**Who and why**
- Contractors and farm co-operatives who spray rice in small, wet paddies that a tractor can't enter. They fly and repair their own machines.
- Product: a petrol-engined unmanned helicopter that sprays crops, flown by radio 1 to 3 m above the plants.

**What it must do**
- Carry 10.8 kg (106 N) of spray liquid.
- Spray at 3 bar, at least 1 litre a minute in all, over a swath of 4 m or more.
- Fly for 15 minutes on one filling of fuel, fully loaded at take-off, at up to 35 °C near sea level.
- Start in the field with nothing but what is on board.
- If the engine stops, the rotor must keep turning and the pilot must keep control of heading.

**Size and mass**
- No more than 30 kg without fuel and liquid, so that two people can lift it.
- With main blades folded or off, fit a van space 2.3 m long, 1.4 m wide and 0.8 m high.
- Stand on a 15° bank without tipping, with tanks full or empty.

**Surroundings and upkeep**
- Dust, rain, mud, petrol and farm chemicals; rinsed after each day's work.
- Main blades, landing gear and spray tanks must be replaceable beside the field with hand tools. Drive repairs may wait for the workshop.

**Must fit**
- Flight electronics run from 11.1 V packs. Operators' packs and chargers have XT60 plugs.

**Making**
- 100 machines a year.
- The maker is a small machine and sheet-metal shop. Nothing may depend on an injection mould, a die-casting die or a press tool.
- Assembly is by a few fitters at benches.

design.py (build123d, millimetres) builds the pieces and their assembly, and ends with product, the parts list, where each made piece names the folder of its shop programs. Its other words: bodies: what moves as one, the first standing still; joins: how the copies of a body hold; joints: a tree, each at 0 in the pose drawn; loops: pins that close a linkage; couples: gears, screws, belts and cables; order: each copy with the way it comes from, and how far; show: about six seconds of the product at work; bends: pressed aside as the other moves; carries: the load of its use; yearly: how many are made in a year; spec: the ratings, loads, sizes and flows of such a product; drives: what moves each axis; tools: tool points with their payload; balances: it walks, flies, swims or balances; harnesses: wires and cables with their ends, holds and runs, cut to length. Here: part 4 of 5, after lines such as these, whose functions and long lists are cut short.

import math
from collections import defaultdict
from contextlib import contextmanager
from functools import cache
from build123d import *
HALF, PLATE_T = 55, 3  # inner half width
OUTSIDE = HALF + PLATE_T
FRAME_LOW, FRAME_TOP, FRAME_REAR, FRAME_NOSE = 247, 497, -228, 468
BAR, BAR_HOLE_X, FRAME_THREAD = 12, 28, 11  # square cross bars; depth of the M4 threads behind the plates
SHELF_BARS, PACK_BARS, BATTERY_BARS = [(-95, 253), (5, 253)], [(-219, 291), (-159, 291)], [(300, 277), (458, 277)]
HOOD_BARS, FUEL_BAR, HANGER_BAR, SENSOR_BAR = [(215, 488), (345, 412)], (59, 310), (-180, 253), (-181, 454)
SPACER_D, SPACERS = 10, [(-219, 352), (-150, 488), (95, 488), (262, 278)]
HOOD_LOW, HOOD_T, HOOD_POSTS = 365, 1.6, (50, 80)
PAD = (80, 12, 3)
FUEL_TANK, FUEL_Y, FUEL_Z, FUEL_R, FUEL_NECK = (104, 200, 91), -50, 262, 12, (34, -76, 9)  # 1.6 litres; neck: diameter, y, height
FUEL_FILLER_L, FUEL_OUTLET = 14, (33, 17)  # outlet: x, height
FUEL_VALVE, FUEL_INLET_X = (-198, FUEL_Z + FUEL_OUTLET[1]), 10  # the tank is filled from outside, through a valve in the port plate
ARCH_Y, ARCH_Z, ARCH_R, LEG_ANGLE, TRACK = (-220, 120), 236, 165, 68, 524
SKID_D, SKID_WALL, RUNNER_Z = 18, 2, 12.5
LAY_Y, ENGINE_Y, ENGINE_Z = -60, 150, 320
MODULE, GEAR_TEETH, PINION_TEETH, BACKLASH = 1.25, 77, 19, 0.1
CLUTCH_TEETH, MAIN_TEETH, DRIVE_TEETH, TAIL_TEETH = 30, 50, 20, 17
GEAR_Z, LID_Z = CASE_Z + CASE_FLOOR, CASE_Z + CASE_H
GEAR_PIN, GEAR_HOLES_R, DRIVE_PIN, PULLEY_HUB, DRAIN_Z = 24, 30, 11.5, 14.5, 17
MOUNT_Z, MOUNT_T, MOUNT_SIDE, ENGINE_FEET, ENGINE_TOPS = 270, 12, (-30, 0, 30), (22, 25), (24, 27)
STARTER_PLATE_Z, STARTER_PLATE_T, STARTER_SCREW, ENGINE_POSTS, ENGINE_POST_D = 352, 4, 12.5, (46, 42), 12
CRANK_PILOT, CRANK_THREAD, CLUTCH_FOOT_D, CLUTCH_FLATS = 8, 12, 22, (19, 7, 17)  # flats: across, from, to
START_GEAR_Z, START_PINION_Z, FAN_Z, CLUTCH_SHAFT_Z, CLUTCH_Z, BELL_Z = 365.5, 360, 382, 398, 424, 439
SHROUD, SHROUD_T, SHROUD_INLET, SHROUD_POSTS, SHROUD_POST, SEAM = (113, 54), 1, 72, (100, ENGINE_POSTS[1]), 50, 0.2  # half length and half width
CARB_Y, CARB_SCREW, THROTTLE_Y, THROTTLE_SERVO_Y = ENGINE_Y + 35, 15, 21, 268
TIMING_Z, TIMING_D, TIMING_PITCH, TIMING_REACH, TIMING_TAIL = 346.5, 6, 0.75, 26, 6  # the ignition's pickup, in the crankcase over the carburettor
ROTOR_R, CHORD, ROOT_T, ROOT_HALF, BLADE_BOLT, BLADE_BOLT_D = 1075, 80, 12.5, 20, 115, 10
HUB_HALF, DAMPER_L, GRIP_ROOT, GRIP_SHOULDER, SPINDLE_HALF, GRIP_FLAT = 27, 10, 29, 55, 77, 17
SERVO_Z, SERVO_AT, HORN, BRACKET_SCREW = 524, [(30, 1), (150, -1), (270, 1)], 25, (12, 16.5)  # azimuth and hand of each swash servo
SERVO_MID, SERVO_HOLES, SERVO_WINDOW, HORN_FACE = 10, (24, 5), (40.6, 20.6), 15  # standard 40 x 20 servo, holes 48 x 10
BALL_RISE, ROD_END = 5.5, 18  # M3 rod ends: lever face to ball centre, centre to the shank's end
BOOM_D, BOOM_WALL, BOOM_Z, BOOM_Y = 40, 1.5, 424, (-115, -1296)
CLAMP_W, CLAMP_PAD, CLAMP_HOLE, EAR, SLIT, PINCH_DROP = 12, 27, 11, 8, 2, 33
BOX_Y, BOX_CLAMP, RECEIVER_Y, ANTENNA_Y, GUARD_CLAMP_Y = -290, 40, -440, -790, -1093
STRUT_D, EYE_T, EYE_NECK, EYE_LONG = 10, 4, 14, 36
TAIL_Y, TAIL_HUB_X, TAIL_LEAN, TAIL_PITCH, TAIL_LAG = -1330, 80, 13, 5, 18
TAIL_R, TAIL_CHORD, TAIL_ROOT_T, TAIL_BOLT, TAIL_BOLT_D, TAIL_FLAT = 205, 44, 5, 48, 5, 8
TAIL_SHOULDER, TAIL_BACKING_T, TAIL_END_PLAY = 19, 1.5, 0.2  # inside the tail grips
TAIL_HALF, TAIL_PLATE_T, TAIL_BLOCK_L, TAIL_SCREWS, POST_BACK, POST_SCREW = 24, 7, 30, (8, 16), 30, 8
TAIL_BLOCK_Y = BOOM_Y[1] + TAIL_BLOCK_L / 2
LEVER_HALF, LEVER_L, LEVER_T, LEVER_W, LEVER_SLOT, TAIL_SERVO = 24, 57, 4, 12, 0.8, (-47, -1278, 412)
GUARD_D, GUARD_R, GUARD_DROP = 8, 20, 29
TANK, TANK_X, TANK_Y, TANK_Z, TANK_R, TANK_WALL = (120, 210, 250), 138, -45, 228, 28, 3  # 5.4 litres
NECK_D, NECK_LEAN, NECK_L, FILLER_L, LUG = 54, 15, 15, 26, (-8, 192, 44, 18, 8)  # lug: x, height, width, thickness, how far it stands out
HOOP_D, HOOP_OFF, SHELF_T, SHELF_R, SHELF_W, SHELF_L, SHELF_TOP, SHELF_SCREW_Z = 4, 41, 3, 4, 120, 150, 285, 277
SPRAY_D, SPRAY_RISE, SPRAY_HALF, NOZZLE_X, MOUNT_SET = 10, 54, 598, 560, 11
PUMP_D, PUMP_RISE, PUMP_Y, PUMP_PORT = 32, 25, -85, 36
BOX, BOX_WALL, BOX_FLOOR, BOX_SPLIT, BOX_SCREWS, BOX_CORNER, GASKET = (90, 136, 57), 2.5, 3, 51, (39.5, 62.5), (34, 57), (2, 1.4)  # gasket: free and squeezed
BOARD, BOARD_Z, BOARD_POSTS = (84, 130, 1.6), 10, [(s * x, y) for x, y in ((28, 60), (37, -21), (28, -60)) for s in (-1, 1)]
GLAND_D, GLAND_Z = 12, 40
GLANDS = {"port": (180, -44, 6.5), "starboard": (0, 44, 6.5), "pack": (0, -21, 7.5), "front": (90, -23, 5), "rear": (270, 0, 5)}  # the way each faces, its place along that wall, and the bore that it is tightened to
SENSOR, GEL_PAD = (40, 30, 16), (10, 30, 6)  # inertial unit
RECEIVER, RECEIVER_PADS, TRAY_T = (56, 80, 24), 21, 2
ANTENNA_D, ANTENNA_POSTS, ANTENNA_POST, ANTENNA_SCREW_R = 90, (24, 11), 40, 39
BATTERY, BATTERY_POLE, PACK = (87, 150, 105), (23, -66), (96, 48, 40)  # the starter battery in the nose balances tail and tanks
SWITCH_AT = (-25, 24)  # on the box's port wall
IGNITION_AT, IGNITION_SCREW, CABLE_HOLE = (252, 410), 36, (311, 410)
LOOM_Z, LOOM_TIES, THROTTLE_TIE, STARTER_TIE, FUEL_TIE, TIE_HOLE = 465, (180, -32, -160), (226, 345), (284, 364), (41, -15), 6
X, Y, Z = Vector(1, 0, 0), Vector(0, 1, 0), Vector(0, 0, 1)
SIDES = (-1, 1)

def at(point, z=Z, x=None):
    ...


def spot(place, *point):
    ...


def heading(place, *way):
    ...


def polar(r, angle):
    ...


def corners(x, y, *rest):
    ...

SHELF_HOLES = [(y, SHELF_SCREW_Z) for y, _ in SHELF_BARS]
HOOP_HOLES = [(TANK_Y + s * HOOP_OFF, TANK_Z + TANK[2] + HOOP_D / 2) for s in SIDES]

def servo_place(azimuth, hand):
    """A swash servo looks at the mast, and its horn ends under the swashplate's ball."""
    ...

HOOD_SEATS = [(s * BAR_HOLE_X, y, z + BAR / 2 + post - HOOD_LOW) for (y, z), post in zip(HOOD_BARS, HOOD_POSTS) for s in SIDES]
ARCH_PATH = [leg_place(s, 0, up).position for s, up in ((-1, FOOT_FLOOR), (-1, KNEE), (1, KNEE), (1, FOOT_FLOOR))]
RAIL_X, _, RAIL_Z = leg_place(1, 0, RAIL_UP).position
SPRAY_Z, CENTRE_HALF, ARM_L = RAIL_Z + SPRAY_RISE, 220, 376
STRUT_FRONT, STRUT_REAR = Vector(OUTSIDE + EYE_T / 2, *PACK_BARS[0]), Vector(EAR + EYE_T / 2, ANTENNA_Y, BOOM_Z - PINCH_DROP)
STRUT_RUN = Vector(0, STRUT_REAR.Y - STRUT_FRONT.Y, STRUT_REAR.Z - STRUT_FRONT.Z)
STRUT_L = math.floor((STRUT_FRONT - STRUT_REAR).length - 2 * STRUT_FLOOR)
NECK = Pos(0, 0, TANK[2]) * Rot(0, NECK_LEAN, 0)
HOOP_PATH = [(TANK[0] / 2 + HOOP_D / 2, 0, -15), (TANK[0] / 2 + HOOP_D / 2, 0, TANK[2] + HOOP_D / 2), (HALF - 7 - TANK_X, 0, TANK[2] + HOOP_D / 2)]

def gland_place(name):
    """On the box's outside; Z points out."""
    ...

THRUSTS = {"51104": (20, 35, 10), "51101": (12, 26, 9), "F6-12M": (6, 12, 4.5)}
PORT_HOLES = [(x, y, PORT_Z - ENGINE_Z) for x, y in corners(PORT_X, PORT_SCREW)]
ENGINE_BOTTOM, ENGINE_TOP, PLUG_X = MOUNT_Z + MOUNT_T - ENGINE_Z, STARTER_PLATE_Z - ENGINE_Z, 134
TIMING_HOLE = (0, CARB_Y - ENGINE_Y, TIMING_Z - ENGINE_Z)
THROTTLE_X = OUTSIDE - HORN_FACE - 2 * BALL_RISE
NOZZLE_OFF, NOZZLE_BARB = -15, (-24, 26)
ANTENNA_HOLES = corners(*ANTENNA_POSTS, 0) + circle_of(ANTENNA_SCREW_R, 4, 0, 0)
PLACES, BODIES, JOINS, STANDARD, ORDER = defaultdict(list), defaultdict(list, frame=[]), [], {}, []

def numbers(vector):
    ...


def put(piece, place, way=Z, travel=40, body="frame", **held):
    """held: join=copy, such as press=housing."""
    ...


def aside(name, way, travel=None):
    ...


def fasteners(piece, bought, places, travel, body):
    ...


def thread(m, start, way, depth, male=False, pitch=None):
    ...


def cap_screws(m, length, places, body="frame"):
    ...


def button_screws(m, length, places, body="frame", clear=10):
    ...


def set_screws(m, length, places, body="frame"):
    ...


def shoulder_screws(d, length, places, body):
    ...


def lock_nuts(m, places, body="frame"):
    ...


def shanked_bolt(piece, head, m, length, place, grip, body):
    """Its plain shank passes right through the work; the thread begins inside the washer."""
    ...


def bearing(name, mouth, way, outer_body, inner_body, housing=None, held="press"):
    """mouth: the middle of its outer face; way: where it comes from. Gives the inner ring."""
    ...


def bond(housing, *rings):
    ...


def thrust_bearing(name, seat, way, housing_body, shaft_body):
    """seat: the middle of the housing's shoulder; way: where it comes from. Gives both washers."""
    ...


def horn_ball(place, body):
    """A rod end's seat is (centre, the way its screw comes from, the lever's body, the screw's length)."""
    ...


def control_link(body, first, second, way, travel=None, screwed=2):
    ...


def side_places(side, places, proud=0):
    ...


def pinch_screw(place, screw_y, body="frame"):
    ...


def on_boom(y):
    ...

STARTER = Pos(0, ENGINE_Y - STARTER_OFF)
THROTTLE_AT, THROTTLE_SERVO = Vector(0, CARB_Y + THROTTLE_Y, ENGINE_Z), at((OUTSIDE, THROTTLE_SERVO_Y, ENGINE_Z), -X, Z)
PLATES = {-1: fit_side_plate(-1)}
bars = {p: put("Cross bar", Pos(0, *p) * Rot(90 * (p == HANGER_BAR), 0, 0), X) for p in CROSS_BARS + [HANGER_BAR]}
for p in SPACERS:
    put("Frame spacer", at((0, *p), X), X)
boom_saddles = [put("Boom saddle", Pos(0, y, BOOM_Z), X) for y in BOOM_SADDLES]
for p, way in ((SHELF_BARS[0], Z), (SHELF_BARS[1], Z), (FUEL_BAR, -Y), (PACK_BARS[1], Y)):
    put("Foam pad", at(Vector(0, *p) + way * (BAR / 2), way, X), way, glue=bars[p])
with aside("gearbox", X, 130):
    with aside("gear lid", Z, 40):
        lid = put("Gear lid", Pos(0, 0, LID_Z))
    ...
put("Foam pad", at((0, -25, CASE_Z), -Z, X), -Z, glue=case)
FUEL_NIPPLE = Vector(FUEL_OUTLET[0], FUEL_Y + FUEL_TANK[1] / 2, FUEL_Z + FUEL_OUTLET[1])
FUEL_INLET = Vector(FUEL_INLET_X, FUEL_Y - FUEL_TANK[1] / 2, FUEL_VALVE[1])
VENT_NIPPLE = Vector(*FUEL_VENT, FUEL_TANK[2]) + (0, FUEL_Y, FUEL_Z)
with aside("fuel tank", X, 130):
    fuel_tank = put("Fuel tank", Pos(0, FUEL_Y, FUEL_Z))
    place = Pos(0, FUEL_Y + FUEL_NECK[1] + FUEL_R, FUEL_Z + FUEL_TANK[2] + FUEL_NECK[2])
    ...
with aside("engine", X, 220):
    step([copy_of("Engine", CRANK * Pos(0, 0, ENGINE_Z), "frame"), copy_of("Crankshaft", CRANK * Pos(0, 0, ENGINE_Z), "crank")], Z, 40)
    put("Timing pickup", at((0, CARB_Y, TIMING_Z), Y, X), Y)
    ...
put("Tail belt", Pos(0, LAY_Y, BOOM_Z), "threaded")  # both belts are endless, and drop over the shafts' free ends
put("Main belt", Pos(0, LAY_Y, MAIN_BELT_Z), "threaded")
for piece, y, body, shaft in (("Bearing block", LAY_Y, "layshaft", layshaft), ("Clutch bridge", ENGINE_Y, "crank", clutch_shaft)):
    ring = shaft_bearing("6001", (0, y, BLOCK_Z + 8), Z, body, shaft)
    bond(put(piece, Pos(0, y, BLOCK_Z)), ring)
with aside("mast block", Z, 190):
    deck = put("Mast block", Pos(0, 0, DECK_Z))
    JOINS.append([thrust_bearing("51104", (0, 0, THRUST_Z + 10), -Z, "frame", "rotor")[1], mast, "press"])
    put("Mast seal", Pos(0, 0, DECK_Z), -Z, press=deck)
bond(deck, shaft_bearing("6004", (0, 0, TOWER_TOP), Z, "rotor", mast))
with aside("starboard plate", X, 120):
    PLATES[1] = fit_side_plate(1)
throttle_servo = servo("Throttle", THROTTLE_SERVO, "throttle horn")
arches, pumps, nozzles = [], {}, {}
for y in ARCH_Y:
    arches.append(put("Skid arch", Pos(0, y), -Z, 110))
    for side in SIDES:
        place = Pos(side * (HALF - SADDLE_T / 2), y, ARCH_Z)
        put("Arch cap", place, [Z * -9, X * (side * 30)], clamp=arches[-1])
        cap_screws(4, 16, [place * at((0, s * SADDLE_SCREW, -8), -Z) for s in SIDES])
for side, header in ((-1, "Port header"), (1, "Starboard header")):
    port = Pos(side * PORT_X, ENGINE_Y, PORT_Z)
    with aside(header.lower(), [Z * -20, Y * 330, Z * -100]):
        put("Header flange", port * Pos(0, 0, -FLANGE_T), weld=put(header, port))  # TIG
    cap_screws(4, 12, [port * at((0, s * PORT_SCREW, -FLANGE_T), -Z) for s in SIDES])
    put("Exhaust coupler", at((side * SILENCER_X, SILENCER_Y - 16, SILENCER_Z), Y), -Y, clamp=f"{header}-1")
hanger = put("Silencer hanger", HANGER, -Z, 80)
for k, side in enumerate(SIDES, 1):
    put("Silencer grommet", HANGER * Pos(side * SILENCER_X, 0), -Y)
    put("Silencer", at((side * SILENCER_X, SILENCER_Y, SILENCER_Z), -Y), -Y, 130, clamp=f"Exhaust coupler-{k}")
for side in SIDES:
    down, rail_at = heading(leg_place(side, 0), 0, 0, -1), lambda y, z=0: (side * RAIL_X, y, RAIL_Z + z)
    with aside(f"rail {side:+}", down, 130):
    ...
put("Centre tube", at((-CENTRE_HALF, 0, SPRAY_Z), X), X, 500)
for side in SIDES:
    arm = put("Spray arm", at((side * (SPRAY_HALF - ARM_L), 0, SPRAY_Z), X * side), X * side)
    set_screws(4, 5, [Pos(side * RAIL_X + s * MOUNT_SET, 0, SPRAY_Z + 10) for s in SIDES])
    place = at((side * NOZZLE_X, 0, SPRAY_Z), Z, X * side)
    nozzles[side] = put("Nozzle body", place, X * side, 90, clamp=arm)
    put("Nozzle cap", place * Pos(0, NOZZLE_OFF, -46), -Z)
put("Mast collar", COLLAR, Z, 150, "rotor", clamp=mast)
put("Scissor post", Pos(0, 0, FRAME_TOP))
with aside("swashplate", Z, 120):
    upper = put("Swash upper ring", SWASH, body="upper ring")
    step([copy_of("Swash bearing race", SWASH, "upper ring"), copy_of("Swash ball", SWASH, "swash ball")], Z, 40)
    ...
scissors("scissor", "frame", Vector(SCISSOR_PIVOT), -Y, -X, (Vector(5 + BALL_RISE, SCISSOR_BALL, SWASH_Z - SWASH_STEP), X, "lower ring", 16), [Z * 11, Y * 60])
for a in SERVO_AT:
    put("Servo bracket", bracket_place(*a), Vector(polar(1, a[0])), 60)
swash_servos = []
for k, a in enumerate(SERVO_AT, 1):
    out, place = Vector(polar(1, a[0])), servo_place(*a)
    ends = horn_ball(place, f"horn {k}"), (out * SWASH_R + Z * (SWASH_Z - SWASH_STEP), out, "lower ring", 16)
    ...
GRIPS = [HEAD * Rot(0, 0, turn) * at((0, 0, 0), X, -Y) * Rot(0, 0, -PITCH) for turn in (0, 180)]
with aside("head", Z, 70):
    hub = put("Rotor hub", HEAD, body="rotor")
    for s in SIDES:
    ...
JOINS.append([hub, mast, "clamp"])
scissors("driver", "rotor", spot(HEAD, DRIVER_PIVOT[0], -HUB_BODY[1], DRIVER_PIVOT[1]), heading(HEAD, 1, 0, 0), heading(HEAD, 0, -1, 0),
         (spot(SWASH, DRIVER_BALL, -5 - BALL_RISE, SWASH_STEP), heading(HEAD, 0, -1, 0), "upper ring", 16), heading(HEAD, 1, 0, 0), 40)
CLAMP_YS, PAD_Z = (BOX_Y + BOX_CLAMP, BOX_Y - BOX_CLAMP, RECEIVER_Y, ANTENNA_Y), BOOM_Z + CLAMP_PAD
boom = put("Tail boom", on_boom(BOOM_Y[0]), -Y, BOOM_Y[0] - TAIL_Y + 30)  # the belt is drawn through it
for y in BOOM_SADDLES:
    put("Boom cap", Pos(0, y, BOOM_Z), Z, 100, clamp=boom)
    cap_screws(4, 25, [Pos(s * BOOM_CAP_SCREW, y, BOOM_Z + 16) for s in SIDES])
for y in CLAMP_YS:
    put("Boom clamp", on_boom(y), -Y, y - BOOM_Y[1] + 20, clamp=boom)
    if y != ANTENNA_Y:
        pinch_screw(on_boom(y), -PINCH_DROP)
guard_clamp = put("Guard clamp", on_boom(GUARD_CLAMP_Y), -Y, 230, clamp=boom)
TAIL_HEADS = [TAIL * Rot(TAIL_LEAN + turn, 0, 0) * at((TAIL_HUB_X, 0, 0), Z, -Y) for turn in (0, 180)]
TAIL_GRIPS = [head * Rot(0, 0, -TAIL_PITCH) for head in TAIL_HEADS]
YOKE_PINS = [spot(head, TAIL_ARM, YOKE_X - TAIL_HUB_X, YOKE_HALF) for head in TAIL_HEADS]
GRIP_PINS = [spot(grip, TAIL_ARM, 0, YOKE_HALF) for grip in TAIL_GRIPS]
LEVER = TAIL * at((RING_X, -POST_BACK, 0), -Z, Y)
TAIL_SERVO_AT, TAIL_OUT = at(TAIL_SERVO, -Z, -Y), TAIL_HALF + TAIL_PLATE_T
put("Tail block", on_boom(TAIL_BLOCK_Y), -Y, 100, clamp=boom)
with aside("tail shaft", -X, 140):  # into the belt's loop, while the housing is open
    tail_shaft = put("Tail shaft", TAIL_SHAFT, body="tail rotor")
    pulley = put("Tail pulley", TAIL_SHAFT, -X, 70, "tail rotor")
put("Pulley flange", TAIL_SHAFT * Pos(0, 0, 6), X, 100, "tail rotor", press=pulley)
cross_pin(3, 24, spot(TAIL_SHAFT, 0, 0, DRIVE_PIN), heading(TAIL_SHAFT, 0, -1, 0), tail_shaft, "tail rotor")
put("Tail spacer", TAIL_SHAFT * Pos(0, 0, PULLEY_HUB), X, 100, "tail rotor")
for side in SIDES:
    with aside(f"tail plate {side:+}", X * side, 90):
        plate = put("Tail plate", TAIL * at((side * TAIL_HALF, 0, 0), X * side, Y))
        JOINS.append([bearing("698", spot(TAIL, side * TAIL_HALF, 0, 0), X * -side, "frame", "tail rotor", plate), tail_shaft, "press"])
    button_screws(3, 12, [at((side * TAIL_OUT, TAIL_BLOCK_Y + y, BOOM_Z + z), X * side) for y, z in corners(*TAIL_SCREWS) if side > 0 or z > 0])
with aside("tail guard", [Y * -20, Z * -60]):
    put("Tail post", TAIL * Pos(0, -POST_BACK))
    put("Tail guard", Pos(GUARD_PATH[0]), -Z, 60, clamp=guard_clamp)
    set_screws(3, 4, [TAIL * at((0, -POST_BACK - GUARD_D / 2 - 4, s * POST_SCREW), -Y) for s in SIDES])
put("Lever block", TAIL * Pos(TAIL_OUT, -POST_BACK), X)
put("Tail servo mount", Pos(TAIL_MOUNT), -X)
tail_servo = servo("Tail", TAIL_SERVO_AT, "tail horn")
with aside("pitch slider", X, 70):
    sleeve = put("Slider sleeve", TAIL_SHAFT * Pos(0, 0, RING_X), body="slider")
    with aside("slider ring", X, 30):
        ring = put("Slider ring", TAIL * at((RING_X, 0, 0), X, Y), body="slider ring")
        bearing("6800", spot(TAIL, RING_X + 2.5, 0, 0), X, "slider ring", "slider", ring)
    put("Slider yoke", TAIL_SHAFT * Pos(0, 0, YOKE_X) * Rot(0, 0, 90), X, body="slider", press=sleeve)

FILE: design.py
with aside("tail head", X, 40):
    tail_hub = put("Tail hub", TAIL_HEADS[0], body="tail rotor")
    for k, place in enumerate(TAIL_GRIPS, 1):
        out, body = heading(place, 0, 0, 1), f"tail grip {k}"
        with aside(body, out, 50):
            grip = put("Tail grip", place, body=body)
            JOINS.append([bearing("686", spot(place, 0, 0, 10), -out, body, "tail rotor", grip), tail_hub, "press"])  # a push fit, so that the thrust bearing takes the pull
            put("Tail link", at(GRIP_PINS[k - 1] + out * 0.1, out, YOKE_PINS[k - 1] - GRIP_PINS[k - 1]), -out, body=f"tail link {k}")
            shoulder_screws(4, 3, [at(GRIP_PINS[k - 1], -out)], body)
        thrust_bearing("F6-12M", spot(place, 0, 0, TAIL_SHOULDER), out, body, "tail rotor")
        put("Tail backing ring", place * Pos(0, 0, TAIL_SHOULDER + THRUSTS["F6-12M"][2]), out, body="tail rotor")
        bearing("686", spot(place, 0, 0, 30), out, body, "tail rotor", grip)
        put("Tail washer", place * Pos(0, 0, 30), out, body="tail rotor")
        fasteners("Cap screw M3x8", "ISO4762 M3x8", [place * Pos(0, 0, 31.5)], 45, "tail rotor")
        for turn in (0, 180):
            put("Tail cheek pad", place * Pos(0, 0, TAIL_BOLT) * Rot(0, 0, turn), out, body=body, glue=grip)
set_screws(4, 5, [TAIL_HEADS[0] * at((-8.5, 0, 0), -X)], "tail rotor")
shoulder_screws(4, 3, [at(pin + heading(head, 0, 0, 3), heading(head, 0, 0, 1)) for pin, head in zip(YOKE_PINS, TAIL_HEADS)], "slider")
with aside("tail lever", -Y, 90):
    lever = put("Tail lever", LEVER, body="lever")
    rings = [bearing("684", spot(LEVER, 0, 0, s * (LEVER_HALF + LEVER_T)), Z * -s, "lever", "frame", lever) for s in SIDES]
for s, ring in zip(SIDES, rings):
    bond(*shoulder_screws(4, 5, [LEVER * at((0, 0, s * (LEVER_HALF + 5)), Z * s)], "frame"), ring)
    shoulder_screws(4, 5, [LEVER * at((POST_BACK, 0, s * (LEVER_HALF + 4.5)), Z * s)], "slider ring")
control_link("tail rod", horn_ball(TAIL_SERVO_AT, "tail horn"), (spot(LEVER, LEVER_L, 0, LEVER_HALF + LEVER_T + BALL_RISE), -Z, "lever", 14), -Z, 40)
pinch_screw(on_boom(TAIL_BLOCK_Y), -PINCH_DROP)
pinch_screw(on_boom(GUARD_CLAMP_Y), -GUARD_DROP - GUARD_D / 2 - 6)

# Electrics
BOX_AT = Pos(0, BOX_Y, PAD_Z)
put("Box base", BOX_AT)
button_screws(3, 8, [BOX_AT * Pos(p) for p in corners(CLAMP_HOLE, BOX_CLAMP, BOX_FLOOR)], clear=60)
put("Control board", BOX_AT * Pos(0, 0, BOARD_Z), Z, 60)
fasteners("Board screw", "TAPPING 2.9x9.5", [BOX_AT * Pos(*p, BOARD_Z + BOARD[2]) for p in BOARD_POSTS], 60, "frame")
SWITCH = BOX_AT * at((-BOX[0] / 2, *SWITCH_AT), -X, Y)
put("Ignition switch", SWITCH, [X * 18, Z * 50])
put("Switch nut", SWITCH, -X)
glands = {}
for name, (*_, bore) in GLANDS.items():
    place = BOX_AT * gland_place(name)
    glands[name] = put(f"Cable gland {bore}", place, [heading(place, 0, 0, 10), Z * 40])
    put("Gland nut", place * at((0, 0, -BOX_WALL), -Z, X), [heading(place, 0, 0, -7), Z * 40])
put("Box gasket", BOX_AT * Pos(0, 0, BOX_SPLIT), glue="Box base-1")
SENSOR_AT = Pos(0, SENSOR_BAR[0], SENSOR_BAR[1] + BAR / 2 + TRAY_T + GEL_PAD[2])
plate = put("Sensor plate", SENSOR_AT * Pos(0, 0, -GEL_PAD[2] - TRAY_T), [Y * 6, Z * 60])
button_screws(4, 12, [SENSOR_AT * Pos(s * BAR_HOLE_X, 0, -GEL_PAD[2]) for s in SIDES], clear=40)
pads = [put("Gel pad", SENSOR_AT * Pos(s * (SENSOR[0] - GEL_PAD[0]) / 2, 0, -GEL_PAD[2]), glue=plate) for s in SIDES]
bond(put("Inertial unit", SENSOR_AT), *pads)  # it floats at about 33 Hz, so a tenth of the engine's 152 Hz reaches it
for piece, y in (("Receiver plate", RECEIVER_Y), ("Antenna plate", ANTENNA_Y)):
    put(piece, Pos(0, y, PAD_Z))
    button_screws(3, 8, [Pos(s * CLAMP_HOLE, y, PAD_Z + TRAY_T) for s in SIDES])
pads = [put("Foam pad", Pos(s * RECEIVER_PADS, RECEIVER_Y, PAD_Z + TRAY_T) * Rot(0, 0, 90), glue="Receiver plate-1") for s in SIDES]
receiver = put("Receiver", Pos(0, RECEIVER_Y, PAD_Z + TRAY_T + PAD[2]))
JOINS += [[receiver, pad, "glue"] for pad in pads]  # the foam is sticky on both faces
with aside("antenna", Z, 40):
    place = Pos(0, ANTENNA_Y, PAD_Z + TRAY_T + ANTENNA_POST)
    put("Antenna", place)
    cap_screws(3, 6, [place * at(p, -Z) for p in ANTENNA_HOLES[4:]])  # they hold its dome
    for x, y in corners(*ANTENNA_POSTS):
        put("Antenna post", Pos(x, ANTENNA_Y + y, PAD_Z + TRAY_T), -Z)
button_screws(3, 8, [at((x, ANTENNA_Y + y, PAD_Z), -Z) for x, y in corners(*ANTENNA_POSTS)], clear=80)

# Struts and batteries
for side in SIDES:
    front, rear = (Vector(side * p.X, p.Y, p.Z) for p in (STRUT_FRONT, STRUT_REAR))
    way, normal = (rear - front).normalized(), STRUT_RUN.cross(X * side)
    with aside(f"strut {side:+}", X * side, 40):
        strut = put("Boom strut", at((front + rear - way * STRUT_L) / 2, way))
        put("Strut eye", at(front, normal, way), -way, glue=strut)
        put("Strut eye", at(rear, normal, -way), way, glue=strut)
    button_screws(4, 16, side_places(side, PACK_BARS[:1], EYE_T))
cap_screws(4, 30, [at(STRUT_REAR + X * (EYE_T / 2), X)])
lock_nuts(4, [at((-EAR - EYE_T, STRUT_REAR.Y, STRUT_REAR.Z), -X)])
BATTERY_AT, PACK_AT = (Pos(0, (a[0] + b[0]) / 2, a[1] + BAR / 2 + TRAY_T) for a, b in (BATTERY_BARS, PACK_BARS))
for piece, place, size, rests, way, screws in (("Battery", BATTERY_AT, BATTERY, BATTERY_BARS, [Z * 5, Y * 190], cap_screws),
                                               ("Pack", PACK_AT, PACK, PACK_BARS, [Z * 3, Y * -66, Vector(0, -14, 34), X * 150], button_screws)):
    shelf = put(f"{piece} tray", place * Pos(0, 0, -TRAY_T), way)
    screws(4, 12, [Pos(s * BAR_HOLE_X, y, place.position.Z) for s in SIDES for y, _ in rests])  # their heads stop it fore and aft
    cell = put(piece, place, way)
    strap = put(f"{piece} strap", place * Pos(0, 0, (size[2] - TRAY_T) / 2), "tied", tie=cell)
    JOINS.append([strap, shelf, "tie"])
CHARGING_PLUG = at((78, -262, 334), (0.6, 0, 0.8), (0.8, 0, -0.6))  # it stands out on the pack's stiff charging lead
put("Charging plug", CHARGING_PLUG, X)

# The box's cover, once all leads are plugged in; tanks, hood and blades
put("Box cover", BOX_AT)
fasteners("Tapping screw", "TAPPING 2.9x13", [BOX_AT * Pos(p) for p in corners(*BOX_SCREWS, BOX[2])], 30, "frame")
outlets = {}

for side in SIDES:
    put("Tank shelf", at((side * OUTSIDE, TANK_Y, TANK_Z - SHELF_T), Z, X * side), X * side)
    button_screws(4, 16, side_places(side, SHELF_BARS, SHELF_T))
    lock_nuts(4, side_places(side, SHELF_HOLES, SHELF_T))
    place = at((side * TANK_X, TANK_Y, TANK_Z), Z, X * side)
    with aside(f"spray tank {side:+}", [Z * 25, X * (side * 150)]):
        tank = put("Spray tank", place)
        put("Tank filler", place * NECK * Pos(0, 0, NECK_L), heading(place * NECK, 0, 0, 1), weld=tank)  # spin-welded
        put("Tank cap", place * NECK * Pos(0, 0, NECK_L + FILLER_L), heading(place * NECK, 0, 0, 1))
        outlets[side] = put("Tank outlet", place, -Z, weld=tank)
    for y, z in HOOP_HOLES:
        hoop = at((side * TANK_X, y, TANK_Z), Z, X * side)
        put("Tank hoop", hoop, X * side, 180)
        way_in = [Vector(0, 94, -18), X * (side * 60)] if y > TANK_Y else [Z * 60]  # the front nut goes in through the plate's top window
        put("Lock nut M4", at((side * HALF, y, z), X * -side, Y), [X * (-side * 10), *way_in])
        under_shelf = hoop * at((HOOP_PATH[0][0], 0, -SHELF_T), -Z, Y)
        fasteners("Wave washer", "DIN137 M4", [under_shelf], 25, "frame")
        fasteners("Wing nut", "DIN315 M4", [under_shelf * Pos(0, 0, 0.5)], 25, "frame")
for k, (x, y, z) in enumerate(HOOD_SEATS):
    put(f"Hood post {HOOD_POSTS[k // 2]}", at((x, y, z + HOOD_LOW), -Z))
put("Hood", Pos(0, 0, HOOD_LOW), Z, 200)
button_screws(4, 10, [Pos(x, y, z + HOOD_LOW + HOOD_T) for x, y, z in HOOD_SEATS])
for piece, name, grips, bolt, flat, m, length in (("Main blade", "grip", GRIPS, BLADE_BOLT, -GRIP_FLAT, BLADE_BOLT_D, 48), ("Tail blade", "tail grip", TAIL_GRIPS, TAIL_BOLT, TAIL_FLAT, TAIL_BOLT_D, 24)):
    for k, place in enumerate(grips, 1):
        lag = TAIL_LAG * (piece == "Tail blade" and k == 2)
        put(piece, place * Pos(0, 0, bolt) * Rot(0, lag, 0) * Pos(0, 0, -bolt), heading(place, 0, 0, 1), 60, f"{piece.lower()} {k}")
        shanked_bolt("Blade bolt", "low socket head", m, length, place * at((0, flat, bolt), Y * flat), 2 * abs(flat), f"{name} {k}")


# ---------------------------------------------------------------- wires and hoses
# Pack, 11.1 V, on J9: 10.7 A with every load at its rating, 20 A with every servo stalled. Each branch has its own fuse:
#   4 x 5 A: four converters, 7.4 V 5 A each. A, B and C feed one swash servo each (J1, J4, J2; 2 A at rated torque, 5 A stalled).
#        D feeds the tail servo (J12; 1.6 A rated, 4 A stalled) and the throttle servo (J3; 0.8 A stalled).
#   1 A: a 5 V converter for receiver (J13), inertial unit (J15), rotor speed sensor (J5, behind 0.1 A) and the 3.3 V regulator for computer and GNSS antenna (J14); 0.4 A in all.
#   5 A: the pumps, 1.7 A each, switched by Q1 (J7) and Q2 (J10).
#   3 A: through the ignition switch (J8), which stops the engine and bars the starter: ignition unit, 1 A, by Q3 (J6); starter relay's coil, 0.3 A, by Q4 (J11).
#        The ignition unit feeds its timing pickup, and fires both plugs on its pulse.
# Starter battery, 12 V, 60 A slow-blow fuse in the relay: starter motor, for a few seconds, 25 A between compressions and 90 A over each.

def end(copy, by, point, out, **more):
    return {"on": copy, "by": by, "at": numbers(point), "out": numbers(out), **more}


def sockets(*refs):
    return {ref: {"board": "Control board-1", "ref": ref, "keyed": f"label {ref} on the lead", "fitted_in_place": True} for ref in refs}


def gland(name):
    place = BOX_AT * gland_place(name)
    return {"gland": {"by": glands[name], "at": numbers(spot(place, 0, 0, 4.5)), "along": numbers(heading(place, 0, 0, 1))}}


def servo_lead(pair, place):
    return end(pair[0], "lead", spot(place, SERVO_MID - 20, 0, -24), heading(place, -1, 0, 0), row=numbers(heading(place, 0, 1, 0)))


def battery_pole(side, out):
    return end("Battery-1", "ring M5", spot(BATTERY_AT, side * BATTERY_POLE[0], BATTERY_POLE[1], BATTERY[2] + 5), out, row=[0, 0, 1])


def tie(copy, point, along):
    return {"tie": copy, "at": numbers(point), "along": numbers(along)}


def three_wires(socket, far, rail, signal, amps, size="AWG22 flex"):
    return [[net, f"{socket}.{k}", f"{far}.{k}", f"{size} {colour}", load] for k, (net, colour, load) in enumerate((("GND", "black", amps), (rail, "red", amps), (signal, "white", 0.01)), 1)]


def two_wires(socket, far, plus, minus, amps):
    return [[plus, f"{socket}.1", f"{far}.1", "AWG22 flex red", amps], [minus, f"{socket}.2", f"{far}.2", "AWG22 flex black", amps]]


def data_wires(socket, far, *nets):
    return [[net, f"{socket}.{k}", f"{far}.{k}", f"AWG28 flex {colour}", 0.06] for k, (net, colour) in enumerate(zip(nets, ("black", "red", "green", "yellow", "blue", "white")), 1)]


def braided(*via):
    return {"via": list(via), "cover": "braid"}


def loom_ties(side):
    places = zip(("top", "front", "middle", "rear"), [(80, 486), *((y, LOOM_Z) for y in LOOM_TIES)])
    return {name: tie(PLATES[side], (side * (OUTSIDE + 3.5), *place), Y) for name, place in places}


def spacer_tie(k, x, off_y, off_z):
    return tie(f"Frame spacer-{k}", Vector(x, *SPACERS[k - 1]) + (0, off_y, off_z), X)


def edge_tie(side, z, proud=2.5):
    return tie(PLATES[side], (side * (OUTSIDE + proud), FRAME_REAR + 7, z), Z)


def arch_tie(side, angle, off):
    """On the rear arch's bend, off ahead of the tube's axis."""
    x, z = polar(ARCH_R, angle)
    knee = ARCH_PATH[2].X - ARCH_R * math.tan(math.radians(LEG_ANGLE / 2))
    return tie("Skid arch-1", (side * (knee + x), ARCH_Y[0] + off, ARCH_Z - ARCH_R + z), Vector(side * z, 0, -x).normalized())


def pump_lead(side):
    return end(pumps[side], "lead", (side * RAIL_X, PUMP_Y - 32, RAIL_Z + PUMP_RISE), -Y)


def pump_ties(side):
    return {"upper": edge_tie(side, 385), "lower": edge_tie(side, 325), "high": arch_tie(side, 70, SKID_D / 2 + 2), "low": arch_tie(side, 45, SKID_D / 2 + 2)}


def pump_run(side):
    return braided("rear", 120, [side * 63, -205, 445], "upper", 63, [side * 64, FRAME_REAR + 7, 352], "lower", 130, [side * 72, -205, 285], [side * 85, -206, 250], "high", 75, "low",
                   135, [side * 205, -195, 158], [side * 220, -160, 141], "pump")


def hose(name, kind, d, first, second, run, holds=None, **more):
    return {"name": name, "ends": {"in": first, "out": second}, "holds": holds or {}, "runs": [["in", *run, "out"]], "cables": [{"kind": kind, "d": d, "from": "in", "to": "out"}], **more}


def spray_hoses(side, k):
    port = lambda s: end(pumps[side], "fitting", (side * (RAIL_X + 30 * s), PUMP_Y + PUMP_PORT, RAIL_Z + PUMP_RISE), X * (side * s))
    barb = end(nozzles[side], "fitting", (side * (NOZZLE_X + NOZZLE_BARB[0]), side * NOZZLE_OFF, SPRAY_Z + NOZZLE_BARB[1]), X * -side)
    ties = {name: tie(f"Spray arm-{k}", (side * x, 0, SPRAY_Z + SPRAY_D / 2 + 4.2), X) for name, x in (("inner", 350), ("outer", 460))}
    return [hose(f"Suction hose {k}", "PU hose, black", 8, end(outlets[side], "fitting", (side * TANK_X, TANK_Y, TANK_Z - 20), -Z), port(-1), [99]),
            hose(f"Pressure hose {k}", "PU hose, yellow", 8, port(1), barb, [125, "inner", 111, "outer", 83], ties)]


IGNITION_Y, UNIT_LOW = IGNITION_AT[0], IGNITION_AT[1] - IGNITION_SCREW + 7
HARNESSES = [
    {"name": "Port loom", "after": "Pack strap-1",
     "ends": {**sockets("J4", "J5", "J6", "J7"), "servo": servo_lead(swash_servos[1], servo_place(*SERVO_AT[1])), "ignition": end("Ignition unit-1", "lead", (-70, IGNITION_Y - 22, 430), -Y),
              "speed": end("Rotor speed sensor-1", "lead", (-GEAR_HOLES_R, 0, LID_Z + 19.5), Z), "pump": pump_lead(-1)},
     "holds": {**gland("port"), **loom_ties(-1), **pump_ties(-1)},
     "runs": [braided("ignition", 68, "front", 105, "top", 117, "middle", 130, "rear", 125, [-70, -200, 474], [-84, -232, 488], "gland"),
              braided("servo", 90, [-56, 98, 521], [-65, 106, 503], "top"),
              braided("speed", 108, [-42, 0, 432], [-60, -3, 422], [-70, -6, 445], "middle"),
              pump_run(-1),
              ["gland", 75, "J4"], ["gland", 150, "J5"], ["gland", 110, "J6"], ["gland", 125, "J7"]],
     "wires": [*three_wires("J4", "servo", "+7V4B", "SWASH2", 2), *three_wires("J5", "speed", "HALL", "RPM", 0.02, "AWG26 flex"), *two_wires("J6", "ignition", "ARMED", "IGNITION", 1),
               *two_wires("J7", "pump", "VPUMP", "PUMP1", 1.7)]},
    {"name": "Starboard loom", "after": "Pack strap-1",
     "ends": {**sockets("J1", "J3", "J10", "J11"), "servo": servo_lead(swash_servos[0], servo_place(*SERVO_AT[0])), "throttle": servo_lead(throttle_servo, THROTTLE_SERVO),
              "coil": end("Starter relay-1", "lead", (74, IGNITION_Y - 16, 430), -Y), "pump": pump_lead(1)},
     "holds": {**gland("starboard"), **loom_ties(1), **pump_ties(1), "side": tie(PLATES[1], (OUTSIDE + 2.5, *THROTTLE_TIE), Z)},
     "runs": [braided("coil", 74, "front", 105, "top", 117, "middle", 130, "rear", 125, [70, -200, 474], [84, -232, 488], "gland"),
              braided("throttle", 95, [80, 258, 294], [66, 238, 312], "side", 145, [62, 214, 420], "front"),
              braided("servo", 90, [56, 98, 521], [65, 106, 503], "top"),
              pump_run(1),
              ["gland", 75, "J1"], ["gland", 105, "J3"], ["gland", 95, "J10"], ["gland", 105, "J11"]],
     "wires": [*three_wires("J1", "servo", "+7V4A", "SWASH1", 2), *three_wires("J3", "throttle", "+7V4D", "THROTTLE", 0.4), *two_wires("J11", "coil", "ARMED", "START", 0.3),
               *two_wires("J10", "pump", "VPUMP", "PUMP2", 1.7)]},
    {"name": "Centre loom", "after": "Pack strap-1",
     "ends": {**sockets("J2", "J15"), "servo": servo_lead(swash_servos[2], servo_place(*SERVO_AT[2])), "sensor": end("Inertial unit-1", "lead", spot(SENSOR_AT, -10, SENSOR[1] / 2, 6), Y)},
     "holds": {**gland("front"), "fork": {"at": [23, -180, 495], "along": [0, 1, 0]}, "spacer": spacer_tie(2, 2, 0, 7)},
     "runs": [braided("servo", 115, [52, -108, 518], [32, -150, 501], "fork", 38, "gland"), braided("sensor", 90, [-14, -134, 476], [-22, -134, 492], "spacer", 45, "fork"),
              ["gland", 100, "J2"], ["gland", 150, "J15"]],
     "wires": [*three_wires("J2", "servo", "+7V4C", "SWASH3", 2), *data_wires("J15", "sensor", "GND", "+5V", "GYRO_TX", "GYRO_RX")]},
    {"name": "Boom loom", "after": "Pack strap-1",
     "ends": {**sockets("J12", "J13", "J14"), "servo": servo_lead(tail_servo, TAIL_SERVO_AT), "antenna": end("Antenna-1", "lead", (0, ANTENNA_Y, PAD_Z + TRAY_T + ANTENNA_POST), -Z),
              "receiver": end(receiver, "lead", (-RECEIVER[0] / 2, RECEIVER_Y + 10, PAD_Z + 20), -X)},
     "holds": {**gland("rear"), "fork": {"at": [-18, -389, 486], "along": [-1, 0, 0]}, **{f"t{k}": tie(boom, (-BOOM_D / 2 - 3, y, BOOM_Z), Y) for k, y in enumerate((-470, -597, -725, -865, -1005, -1069, -1205), 1)}},
     "runs": [braided("gland", 35, "fork", 130, [-35, -393, 460], [-29, -440, 424], "t1", 128, "t2", 129, "t3", 142, [-27, ANTENNA_Y, 428], "t4", 141, "t5", 65, "t6",
                      139, [-27, GUARD_CLAMP_Y, 420], "t7", 75, "servo"),
              braided("t3", 110, [-18, -752, 445], [-3, -774, 466], "antenna"),
              braided("fork", 75, [-46, -410, 478], "receiver"),
              ["gland", 75, "J12"], ["gland", 40, "J13"], ["gland", 35, "J14"]],
     "wires": [*three_wires("J12", "servo", "+7V4D", "TAIL", 1.6), *three_wires("J13", "receiver", "+5V", "SBUS", 0.1, "AWG26 flex"),
               *data_wires("J14", "antenna", "GND", "+3V3", "GNSS_TX", "GNSS_RX", "SCL", "SDA")]},
    {"name": "Switch lead", "after": "Switch nut-1", "ends": {**sockets("J8"), "switch": end("Ignition switch-1", "solder", spot(SWITCH, 0, 0, -18), X, row=[0, 1, 0], pitch=4.7)},
     "runs": [{"via": ["J8", 32, "switch"], "cover": "twisted"}], "wires": two_wires("J8", "switch", "VENGINE", "ARMED", 1.3)},
    {"name": "Pack lead", "after": "Pack strap-1", "ends": {"J9": {"board": "Control board-1", "ref": "J9"}, "pack": end("Pack-1", "XT60", spot(PACK_AT, -5, -PACK[1] / 2, 16), -Y, row=[1, 0, 0])},
     "holds": {**gland("pack"), "spacer": spacer_tie(1, 35, -9, 0), "boom": tie(boom, (23, -278, BOOM_Z - 8), Y)},
     "runs": [["pack", 95, [-4, -252, 326], [10, -240, 349], "spacer", 110, [52, -240, 372], [34, -252, 404], "boom", 150, [45, -308, 424], [82, -311, 468], "gland", 55, "J9"]],
     "wires": [["GND", "pack.1", "J9.1", "AWG14 silicone black", 12], ["VBAT", "pack.2", "J9.2", "AWG14 silicone red", 12]]},
    {"name": "Charging lead", "after": "Charging plug-1",
     "ends": {"pack": end("Pack-1", "lead", spot(PACK_AT, 34, -PACK[1] / 2, 12), -Y), "plug": end("Charging plug-1", "solder", CHARGING_PLUG.position, heading(CHARGING_PLUG, 0, 0, -1), row=numbers(heading(CHARGING_PLUG, 1, 0, 0)), pitch=7.2)},
     "runs": [["pack", 95, [42, -250, 306], "plug"]], "wires": [["GND", "pack.1", "plug.1", "AWG14 silicone black", 5], ["CHARGE", "pack.2", "plug.2", "AWG14 silicone red", 5]]},
    {"name": "Starter feed", "after": "Pack strap-1", "ends": {"plus": battery_pole(1, X), "relay": end("Starter relay-1", "lead", (80, IGNITION_Y + 16, 420), Y)},
     "runs": [["plus", 85, [HALF, *CABLE_HOLE], [76, 298, 416], "relay"]], "wires": [["BATTERY+", "plus.1", "relay.1", "AWG10 silicone red", 25]]},
    {"name": "Starter cables", "after": "Pack strap-1",
     "ends": {"minus": battery_pole(-1, -Y), "switched": end("Starter relay-1", "lead", (80, IGNITION_Y + 16, 392), Y),
              "motor": end("Starter motor-1", "lead", spot(STARTER, 0, 0, STARTER_PLATE_Z - 62), -Z, row=[1, 0, 0])},
     "holds": {"left": spacer_tie(4, -24, 0, 7.5), "right": spacer_tie(4, 18, 0, 7.5), "web": tie(PLATES[1], (OUTSIDE + 3, *STARTER_TIE), Z),
               "pair": {"at": [-6, 218, 266], "along": [0, 1, 0]}},
     "runs": [["minus", 150, [-30, 280, 380], [-46, 272, 312], "left", 62, "pair"], ["switched", 52, "web", 130, [63, 294, 338], [57, 302, 320], [47, 294, 303], [42, 276, 291], "right", 62, "pair"],
              {"via": ["pair", 150, [-6, 180, 259], [-2, 125, 257], "motor"], "cover": "sleeve"}],
     "wires": [["STARTER+", "switched.1", "motor.1", "AWG10 silicone red", 25], ["STARTER-", "minus.1", "motor.2", "AWG10 silicone black", 25]]},
    *({"name": f"Ignition lead {k}", "after": "Pack strap-1", "holds": holds, "runs": [["unit", *run, "cap"]], "cables": [{"kind": "screened ignition cable", "d": 5, "from": "unit", "to": "cap", "amps": 0.1}],
       "ends": {"unit": end("Ignition unit-1", "lead", (-74, IGNITION_Y + 12 * side, UNIT_LOW), -Z), "cap": end("Engine-1", "mould", (side * PLUG_X, ENGINE_Y + 10, ENGINE_Z), Y)}}
      for k, side, run, holds in ((1, -1, [145, [-95, 228, 333]], {}),
                                  (2, 1, [200, [-86, 264, 300], [-56, 262, 261], "bar", 225, [58, 260, 262], [130, 215, 305]], {"bar": spacer_tie(4, 0, 0, -8)}))),
    {"name": "Timing lead", "after": "Pack strap-1",
     "ends": {"unit": end("Ignition unit-1", "lead", (-74, IGNITION_Y + 22, IGNITION_AT[1]), Y), "pickup": end("Timing pickup-1", "lead", (0, CARB_Y + TIMING_TAIL, TIMING_Z), Y)},
     "holds": {"web": tie(PLATES[-1], (2.5 - HALF, *STARTER_TIE), Z)},
     "runs": [braided("unit", 106, [-72, 302, 410], [-OUTSIDE, *CABLE_HOLE], [-44, 304, 402], [-48, 287, 384], "web", 120, [-51, 276, 351], [-40, 244, 351], [-12, 213, 348], "pickup")],
     "wires": three_wires("unit", "pickup", "PICKUP+", "TIMING", 0.02, "AWG26 silicone")},
    hose("Fuel line", "NBR fuel hose with glass-fibre heat braid", 6, end("Fuel pickup-1", "fitting", FUEL_NIPPLE + Y * 10, Y), end("Carburettor-1", "fitting", THROTTLE_AT + (11, 0, -29), -Z),
         [81, [38, 105, 266], "mount", 110, [35, 178, 259], [16, 201, 265]], {"mount": tie("Engine mount-1", (FUEL_TIE[0], ENGINE_Y + FUEL_TIE[1], MOUNT_Z - 3.5), Y)}, after="Pack strap-1"),
    hose("Filling line", "NBR fuel hose", 6, end("Fuel valve-1", "fitting", (17 - OUTSIDE, *FUEL_VALVE), X), end("Fuel inlet-1", "fitting", FUEL_INLET - Y * 10, -Y), [73], after="@starboard plate"),
    hose("Vent line", "NBR fuel hose", 5, end("Fuel vent-1", "fitting", VENT_NIPPLE + Z * 10, Z), {"by": "open", "at": [-205, -285, 130], "out": [0, 0.6, 0.8]},
         [310, [-38, -150, 383], [-56, -200, 380], [-74, -236, 340], [-80, -236, 262], "high", 72, "low", 77],
         {name: {**arch_tie(-1, angle, -SKID_D / 2 - 2.7), "after": "Pack strap-1"} for name, angle in (("high", 62), ("low", 38))}, after="@fuel tank"),
    *spray_hoses(-1, 1), *spray_hoses(1, 2),
]

# ---------------------------------------------------------------- list of pieces

AL, HARD_AL, SHEET_AL, TUBE_AL = "aluminium 6061-T6", "aluminium 7075-T6", "aluminium 5052-H32", "aluminium 6061-T4"
BLACK, BRIGHT, STEEL = "#17181a anodised aluminium", "aluminium", "steel"
MADE = [(AL, "#4a4d50 anodised aluminium", ["Side plate"]),
        (AL, BRIGHT, ["Cross bar", "Frame spacer", "Bearing block", "Mast block", "Arch saddle", "Arch cap", "Skid arch", "Side rail", "Gear case", "Gear lid", "Engine mount", "Starter plate",
                      "Fan", "Silencer hanger", "Servo bracket", "Boom saddle", "Boom cap", "Boom clamp", "Guard clamp", "Strut eye", "Tail block", "Tail plate", "Tail post",
                      "Lever block", "Scissor post", "Arm mount", "Pump clamp", "Pulley flange", "Teeter cap", "Clutch bridge", "Engine post", "Tail spacer"]),
        (AL, "#a9b2c2 anodised aluminium", ["Tail boom"]),
        (AL, "#5c5c5a anodised aluminium", ["Runner", "Boom strut", "Spray arm", "Centre tube"]),
        (AL, BLACK, ["Skid foot", "Rail clamp", "Tail servo mount", "Cheek pad", "Tail cheek pad"]),
        (TUBE_AL, BRIGHT, ["Tail guard"]),
        (SHEET_AL, BRIGHT, ["Battery tray", "Pack tray", "Shroud", "Tank shelf", "Receiver plate", "Antenna plate", "Baffle", "Sensor plate"]),
        (HARD_AL, BLACK, ["Rotor hub", "Blade grip", "Pitch arm", "Swash upper ring", "Swash lower ring", "Mast collar"]),
        (AL, BRIGHT, ["Main pulley", "Clutch pulley"]),
        (HARD_AL, BRIGHT, ["Drive pulley", "Tail pulley", "Scissor arm", "Scissor link", "Tail grip", "Slider yoke", "Slider ring", "Tail lever"]),
        ("alloy steel 42CrMo4", STEEL, ["Teeter pin", "Backing ring", "Spindle", "Tail shaft", "Layshaft", "Clutch shaft", "Tail hub", "Starter gear", "Starter pinion", "Spindle washer", "Clutch"]),
        ("case-hardening steel 16MnCr5", STEEL, ["Main gear", "Pinion"]),
        ("steel C45", STEEL, ["Clutch bell"]),
        ("stainless steel 420", STEEL, ["Mast"]),
        ("stainless steel 303", "stainless steel", ["Spacer ring", "Tail washer"]),
        ("stainless steel 304", "stainless steel", ["Port header", "Starboard header", "Header flange", "Clutch flange", "Swash retainer"]),
        ("stainless steel 304", "black paint", ["Tank hoop"]),
        ("phosphor bronze", "bronze", ["Slider sleeve"]),
        ("acetal (POM)", "black plastic", ["Tail link"]),
        ("phenolic laminate", "#6b4a2c plastic", ["Clutch lining"]),
        ("rubber NBR", "black rubber", ["Damper"]),
        ("foam", "black foam", ["Foam pad", "Box gasket"]),
        ("HDPE", "#e9eae2 plastic", ["Spray tank"]),
        ("HDPE", "#c89a6a plastic", ["Fuel tank"]),
        ("ABS", "#b8323c paint", ["Hood"]),
        ("ASA", "#d4d6d0 plastic", ["Box base", "Box cover"]),
        ("FR4", "green plastic", ["Control board"]),
        ("alloy steel 42CrMo4", STEEL, ["Fan washer"]),
        ("stainless steel 303", "stainless steel", ["Tail backing ring"])]


def unit(name, finish, material, grams, threads=(), **more):
    return {"bought": name, "finish": finish, "material": material, "grams": grams, **({"threads": list(threads)} if threads else {}), **more}


ENGINE = "petrol motor: 80 cc air-cooled two-stroke engine, opposed twin cylinder, 5.8 kW at 9100 rpm"
CARBURETTOR, STARTER_MOTOR = "diaphragm carburettor with fuel pump, 18 mm bore", "starter gear motor 12 V 300 W, 5000 rpm"
ROD_END_NAME, SWASH_BEARING = "rod end M3, female, with collared ball", "spherical plain bearing GE20C"
SERVOS = {"Swash": ("servo 7.4 V, 53 kg cm, 0.2 s per 60 degrees, metal gears", "#5e1a22 paint"), "Tail": ("tail servo 7.4 V, 31 kg cm, 0.14 s per 60 degrees, metal gears", "#2a1c1f paint"),
          "Throttle": ("servo 7.4 V, 6 kg cm, 0.15 s per 60 degrees", "black plastic")}
BOUGHT = {
    "Engine": unit(ENGINE, BRIGHT, "aluminium A380", 2400, [*(thread(5, p, Z, 12) for p in corners(*ENGINE_FEET, ENGINE_BOTTOM)), *(thread(4, p, -Z, 12) for p in corners(*ENGINE_TOPS, ENGINE_TOP)),
                                                           *(thread(4, p, Z, 12) for p in PORT_HOLES), *(thread(4, (0, CARB_Y - ENGINE_Y, s * CARB_SCREW), -Y, 9) for s in SIDES),
                                                           thread(TIMING_D, TIMING_HOLE, -Y, TIMING_REACH, pitch=TIMING_PITCH)]),
    "Crankshaft": unit(ENGINE, STEEL, "alloy steel 42CrMo4", 550, [thread(10, (0, 0, CLUTCH_SHAFT_Z + CRANK_PILOT - ENGINE_Z), Z, CRANK_THREAD, True)]),
    "Carburettor": unit(CARBURETTOR, BRIGHT, "aluminium A380", 120),
    "Throttle": unit(CARBURETTOR, "brass", "brass C360", 18, [thread(3, (THROTTLE_X, 0, HORN), -X, 4)]),
    "Air filter": unit("air filter 50 x 34 with hose clip, for a 22 mm stub", "#8a1c1c plastic", "PA6", 45),
    "Starter motor": unit(STARTER_MOTOR, STEEL, "mild steel S235", 330, [thread(4, (s * STARTER_SCREW, 0, 0), -Z, 10) for s in SIDES]),
    "Starter shaft": unit(STARTER_MOTOR, STEEL, "steel C45", 15),
    "Starter clutch": unit("drawn-cup roller clutch HF1616", STEEL, "bearing steel 100Cr6", 14),
    **{f"Freewheel {ring}": unit("sprag freewheel bearing CSK12, 12 x 32 x 10, 9.3 N m", STEEL, "bearing steel 100Cr6", grams) for ring, grams in (("outer", 29), ("inner", 11))},
    "Lip seal": unit("shaft seal 20 x 30 x 7", "black rubber", "rubber NBR", 5),
    "Layshaft seal": unit("shaft seal 14 x 22 x 3", "black rubber", "rubber NBR", 2),
    "Mast seal": unit("shaft seal 28 x 38 x 7", "black rubber", "rubber NBR", 7),
    "Oil filler": unit("oil filler plug M8 x 1 with breather", "brass", "brass C360", 9, [thread(8, (0, 0, 0), -Z, 8, True, 1)]),
    "Drain plug": unit("magnetic oil drain plug M6 with hexagon socket", STEEL, "steel C45", 1.5, [thread(6, (0, 0, 0), -Z, 8, True)]),
    "Main blade": unit("carbon rotor blade 960 x 80, matched pair: spar looped round a steel root bush, nose-weighted to 25% chord, rated 1600 rpm", "#23262b paint", "carbon fibre", 450),
    "Tail blade": unit("carbon tail rotor blade 157 x 44, matched pair: bushed root, rated 7500 rpm", "#23262b paint", "carbon fibre", 15),
    "Teeter bush": unit("flanged plain bush 18 x 20 x 9, PTFE-lined bronze", "bronze", "phosphor bronze", 5),
    "Snap ring": unit("snap ring SW 40 for shafts", "blackened steel", "spring steel", 3, flexible=True),
    "Main belt": unit("toothed belt HTD 620-5M-25", "black rubber", "rubber CR", 60),
    "Tail belt": unit("toothed belt HTD 2635-5M-10", "black rubber", "rubber CR", 100),
    "Silencer": unit("canister silencer 50 x 320 for a 40 cc cylinder", BRIGHT, AL, 190),
    "Exhaust coupler": unit("PTFE exhaust coupler 20 x 34 with a spring clip at each end", "white plastic", "PTFE", 25),
    "Silencer grommet": unit("silicone grommet, 50 bore, for a 54 hole", "#7a2a20 rubber", "silicone", 4),
    "Cable grommet": unit("cable grommet, 10 bore, for a 14 hole", "black rubber", "rubber NBR", 1),
    "Ignition unit": unit("twin CDI ignition unit 6 to 14 V, 1 A", BRIGHT, AL, 170),
    "Timing pickup": unit("Hall timing sensor M6 x 0.75 with lock nut, for the CDI ignition", STEEL, "stainless steel 304", 8, [thread(TIMING_D, (0, 0, 0), -Z, TIMING_REACH, True, TIMING_PITCH)]),
    "Starter relay": unit("starter relay 12 V 150 A with 60 A slow-blow fuse", "black plastic", "PA6", 90),
    "Ignition switch": unit("miniature toggle switch, one pole, 5 A, sealed to IP67", STEEL, "PA6", 5, [thread(6, (0, 0, -BOX_WALL), Z, 7.5, True, 0.75)]),
    "Switch nut": unit("panel nut M6 x 0.75", STEEL, "brass C360", 0.4, [thread(6, (0, 0, 0), Z, 1.6, pitch=0.75)]),
    "Rotor speed sensor": unit("Hall gear sensor M8 with lock nut, 5 to 24 V", STEEL, "stainless steel 304", 15, [thread(8, (0, 0, 0), -Z, 23, True, 1)]),
    "Battery": unit("starter battery, sealed lead-acid 12 V 8 Ah, 150 x 87 x 105", "black plastic", "PP", 3000),
    "Pack": unit("lithium polymer pack 3S 11.1 V 5000 mAh with protection board and thermistor, XT60", "#232a55 plastic", "PVC", 400),
    "Charging plug": unit("XT60 plug, female, with sheath", "#e8c232 plastic", "PA6", 4),
    "Battery strap": unit("hook-and-loop strap 20 x 500", "black fabric", "fabric", 10),
    "Pack strap": unit("hook-and-loop strap 20 x 340", "black fabric", "fabric", 8),
    "Receiver": unit("radio receiver 2.4 GHz with S.BUS output, 4 to 8.4 V", "#d8dade plastic", "ABS", 70),
    "Antenna": unit("GNSS antenna with compass, 3.3 V", "white plastic", "ASA", 95, [thread(3, p, Z, 8) for p in ANTENNA_HOLES]),
    "Antenna post": unit("hexagon spacer M3 x 40, male-female", BRIGHT, AL, 3, [thread(3, (0, 0, 0), Z, 12), thread(3, (0, 0, ANTENNA_POST), Z, 6, True)]),
    **{f"Hood post {long}": unit(f"hexagon spacer M4 x {long}, male-female", BRIGHT, AL, 6, [thread(4, (0, 0, 0), Z, 12), thread(4, (0, 0, long), Z, 8, True)]) for long in HOOD_POSTS},
    "Shroud post": unit("hexagon spacer M4 x 50, female", BRIGHT, AL, 5, [thread(4, (0, 0, 0), Z, 12), thread(4, (0, 0, SHROUD_POST), -Z, 12)]),
    "Rubber buffer": unit("rubber buffer 20 x 20 with M4 bush", "black rubber", "rubber NR", 12, [thread(4, (0, 0, 0), Z, 12)]),
    "Tube plug": unit("ribbed plug for 18 x 2 tube", "#77787a plastic", "TPE", 2),
    "Rod end": unit(ROD_END_NAME, "blackened steel", "steel C45", 5, [thread(3, (ROD_END, 0, 0), -X, 9.5)]),
    "Rod end ball": unit(ROD_END_NAME, STEEL, "bearing steel 100Cr6", 2),
    "Inertial unit": unit("inertial sensor unit: gyros, accelerometers and barometer in an IP67 case, serial output, 5 V", BLACK, AL, 50),
    "Gel pad": unit("damping gel pad 30 x 10 x 6, adhesive on both faces", "#3c6fa8 rubber", "TPU", 2),
    **{f"Cable gland {bore}": unit(f"cable gland M12 x 1.5 with sealing washer and multi-hole insert for a {bore} mm bundle, IP68", "black plastic", "PA6", 4, [thread(GLAND_D, (0, 0, 0), -Z, 8, True, 1.5)])
       for *_, bore in GLANDS.values()},
    "Gland nut": unit("lock nut M12 x 1.5 for a cable gland", "black plastic", "PA6", 1, [thread(GLAND_D, (0, 0, 0), Z, 4, pitch=1.5)]),
    "Swash ball": unit(SWASH_BEARING, STEEL, "bearing steel 100Cr6", 33),
    "Swash bearing race": unit(SWASH_BEARING, STEEL, "bearing steel 100Cr6", 32),
    "Tank filler": unit("spin-weld filler neck 54 x 5", "#e9eae2 plastic", "HDPE", 15, [thread(NECK_D, (0, 0, FILLER_L), -Z, FILLER_L, True, 5)]),
    "Fuel filler": unit("spin-weld filler neck 34 x 3", "#c89a6a plastic", "HDPE", 5, [thread(FUEL_NECK[0], (0, 0, FUEL_FILLER_L), -Z, FUEL_FILLER_L, True, 3)]),
    "Tank cap": unit("vented canister cap 54 x 5 with gasket", "#1659c9 plastic", "HDPE", 28, [thread(NECK_D, (0, 0, 0), -Z, 20, pitch=5)]),
    "Fuel cap": unit("sealed fuel cap 34 x 3 with gasket", "black plastic", "HDPE", 9, [thread(FUEL_NECK[0], (0, 0, 0), -Z, 12, pitch=3)]),
    "Fuel pickup": unit("spin-weld fuel nipple with weighted dip tube and filter", "black plastic", "HDPE", 12),
    "Fuel inlet": unit("spin-weld fuel nipple", "black plastic", "HDPE", 1),
    "Fuel vent": unit("spin-weld vent nipple with roll-over valve", "black plastic", "HDPE", 2),
    "Fuel valve": unit("self-closing fuelling valve M8 with hose nipple", "brass", "brass C360", 7, [thread(8, (0, 0, 0), -Z, 9, True)]),
    "Tank outlet": unit("spin-weld tank outlet with strainer and 6 mm barb", "black plastic", "HDPE", 6),
    "Spray pump": unit("diaphragm pump 12 V 20 W, 1 litre a minute, with 3 bar bypass valve and union nuts for 8 x 6 hose", "#e4e0da plastic", "PP", 210),
    "Nozzle body": unit("nozzle body with anti-drip valve, union nut for 8 x 6 hose and clip for a 10 mm boom", "black plastic", "PA6", 38, [thread(15, (0, NOZZLE_OFF, -46), Z, 12, True, 1.5)]),
    "Nozzle cap": unit("flat-fan nozzle 110-015, 0.6 litres a minute at 3 bar, in its screw cap with gasket", "#1c7a55 plastic", "acetal (POM)", 8, [thread(15, (0, 0, 0), Z, 10, pitch=1.5)]),
    **{f"{kind} servo": unit(name, finish, AL, 68) for kind, (name, finish) in SERVOS.items()},
    **{f"{kind} servo horn": unit(name, BRIGHT, AL, 6, [thread(3, (HORN, 0, HORN_FACE), -Z, 4)]) for kind, (name, _) in SERVOS.items()},
}
PIECES = {name: {"folder": name.lower().replace(" ", "_"), "material": material, "finish": finish} for material, finish, names in MADE for name in names}


# ---------------------------------------------------------------- motion

def joint(name, kind, on, moves, point, axis, travel=None):
    return {"name": name, "type": kind, "on": on, "moves": moves, "at": numbers(point), "axis": numbers(axis), **({"range": travel} if travel else {})}


def lag_joint(piece, grip, k, place, bolt, root_half, grip_d, fork, lag=0):
    """A blade folds about its bolt, which squeezes the fork on it, until its edge meets the bottom of the fork."""
    fold = round(180 - math.degrees(math.atan2(grip_d / 2, bolt - fork) + math.asin(root_half / math.hypot(grip_d / 2, bolt - fork))) - 0.1, 1)
    return {**joint(f"{piece.lower()} lag {k}", "hinge", f"{grip.lower().removeprefix('blade ')} {k}", f"{piece.lower()} {k}", spot(place, 0, 0, bolt), heading(place, 0, 1, 0), [-fold - lag, fold - lag]),
            "holds_by": [f"{piece}-{k}", f"{grip}-{k}"]}


ROTOR_RPM, ENGINE_TORQUE = 1350, 6.1
GEAR_RATIO, BELT_RATIO = GEAR_TEETH / PINION_TEETH, MAIN_TEETH / CLUTCH_TEETH
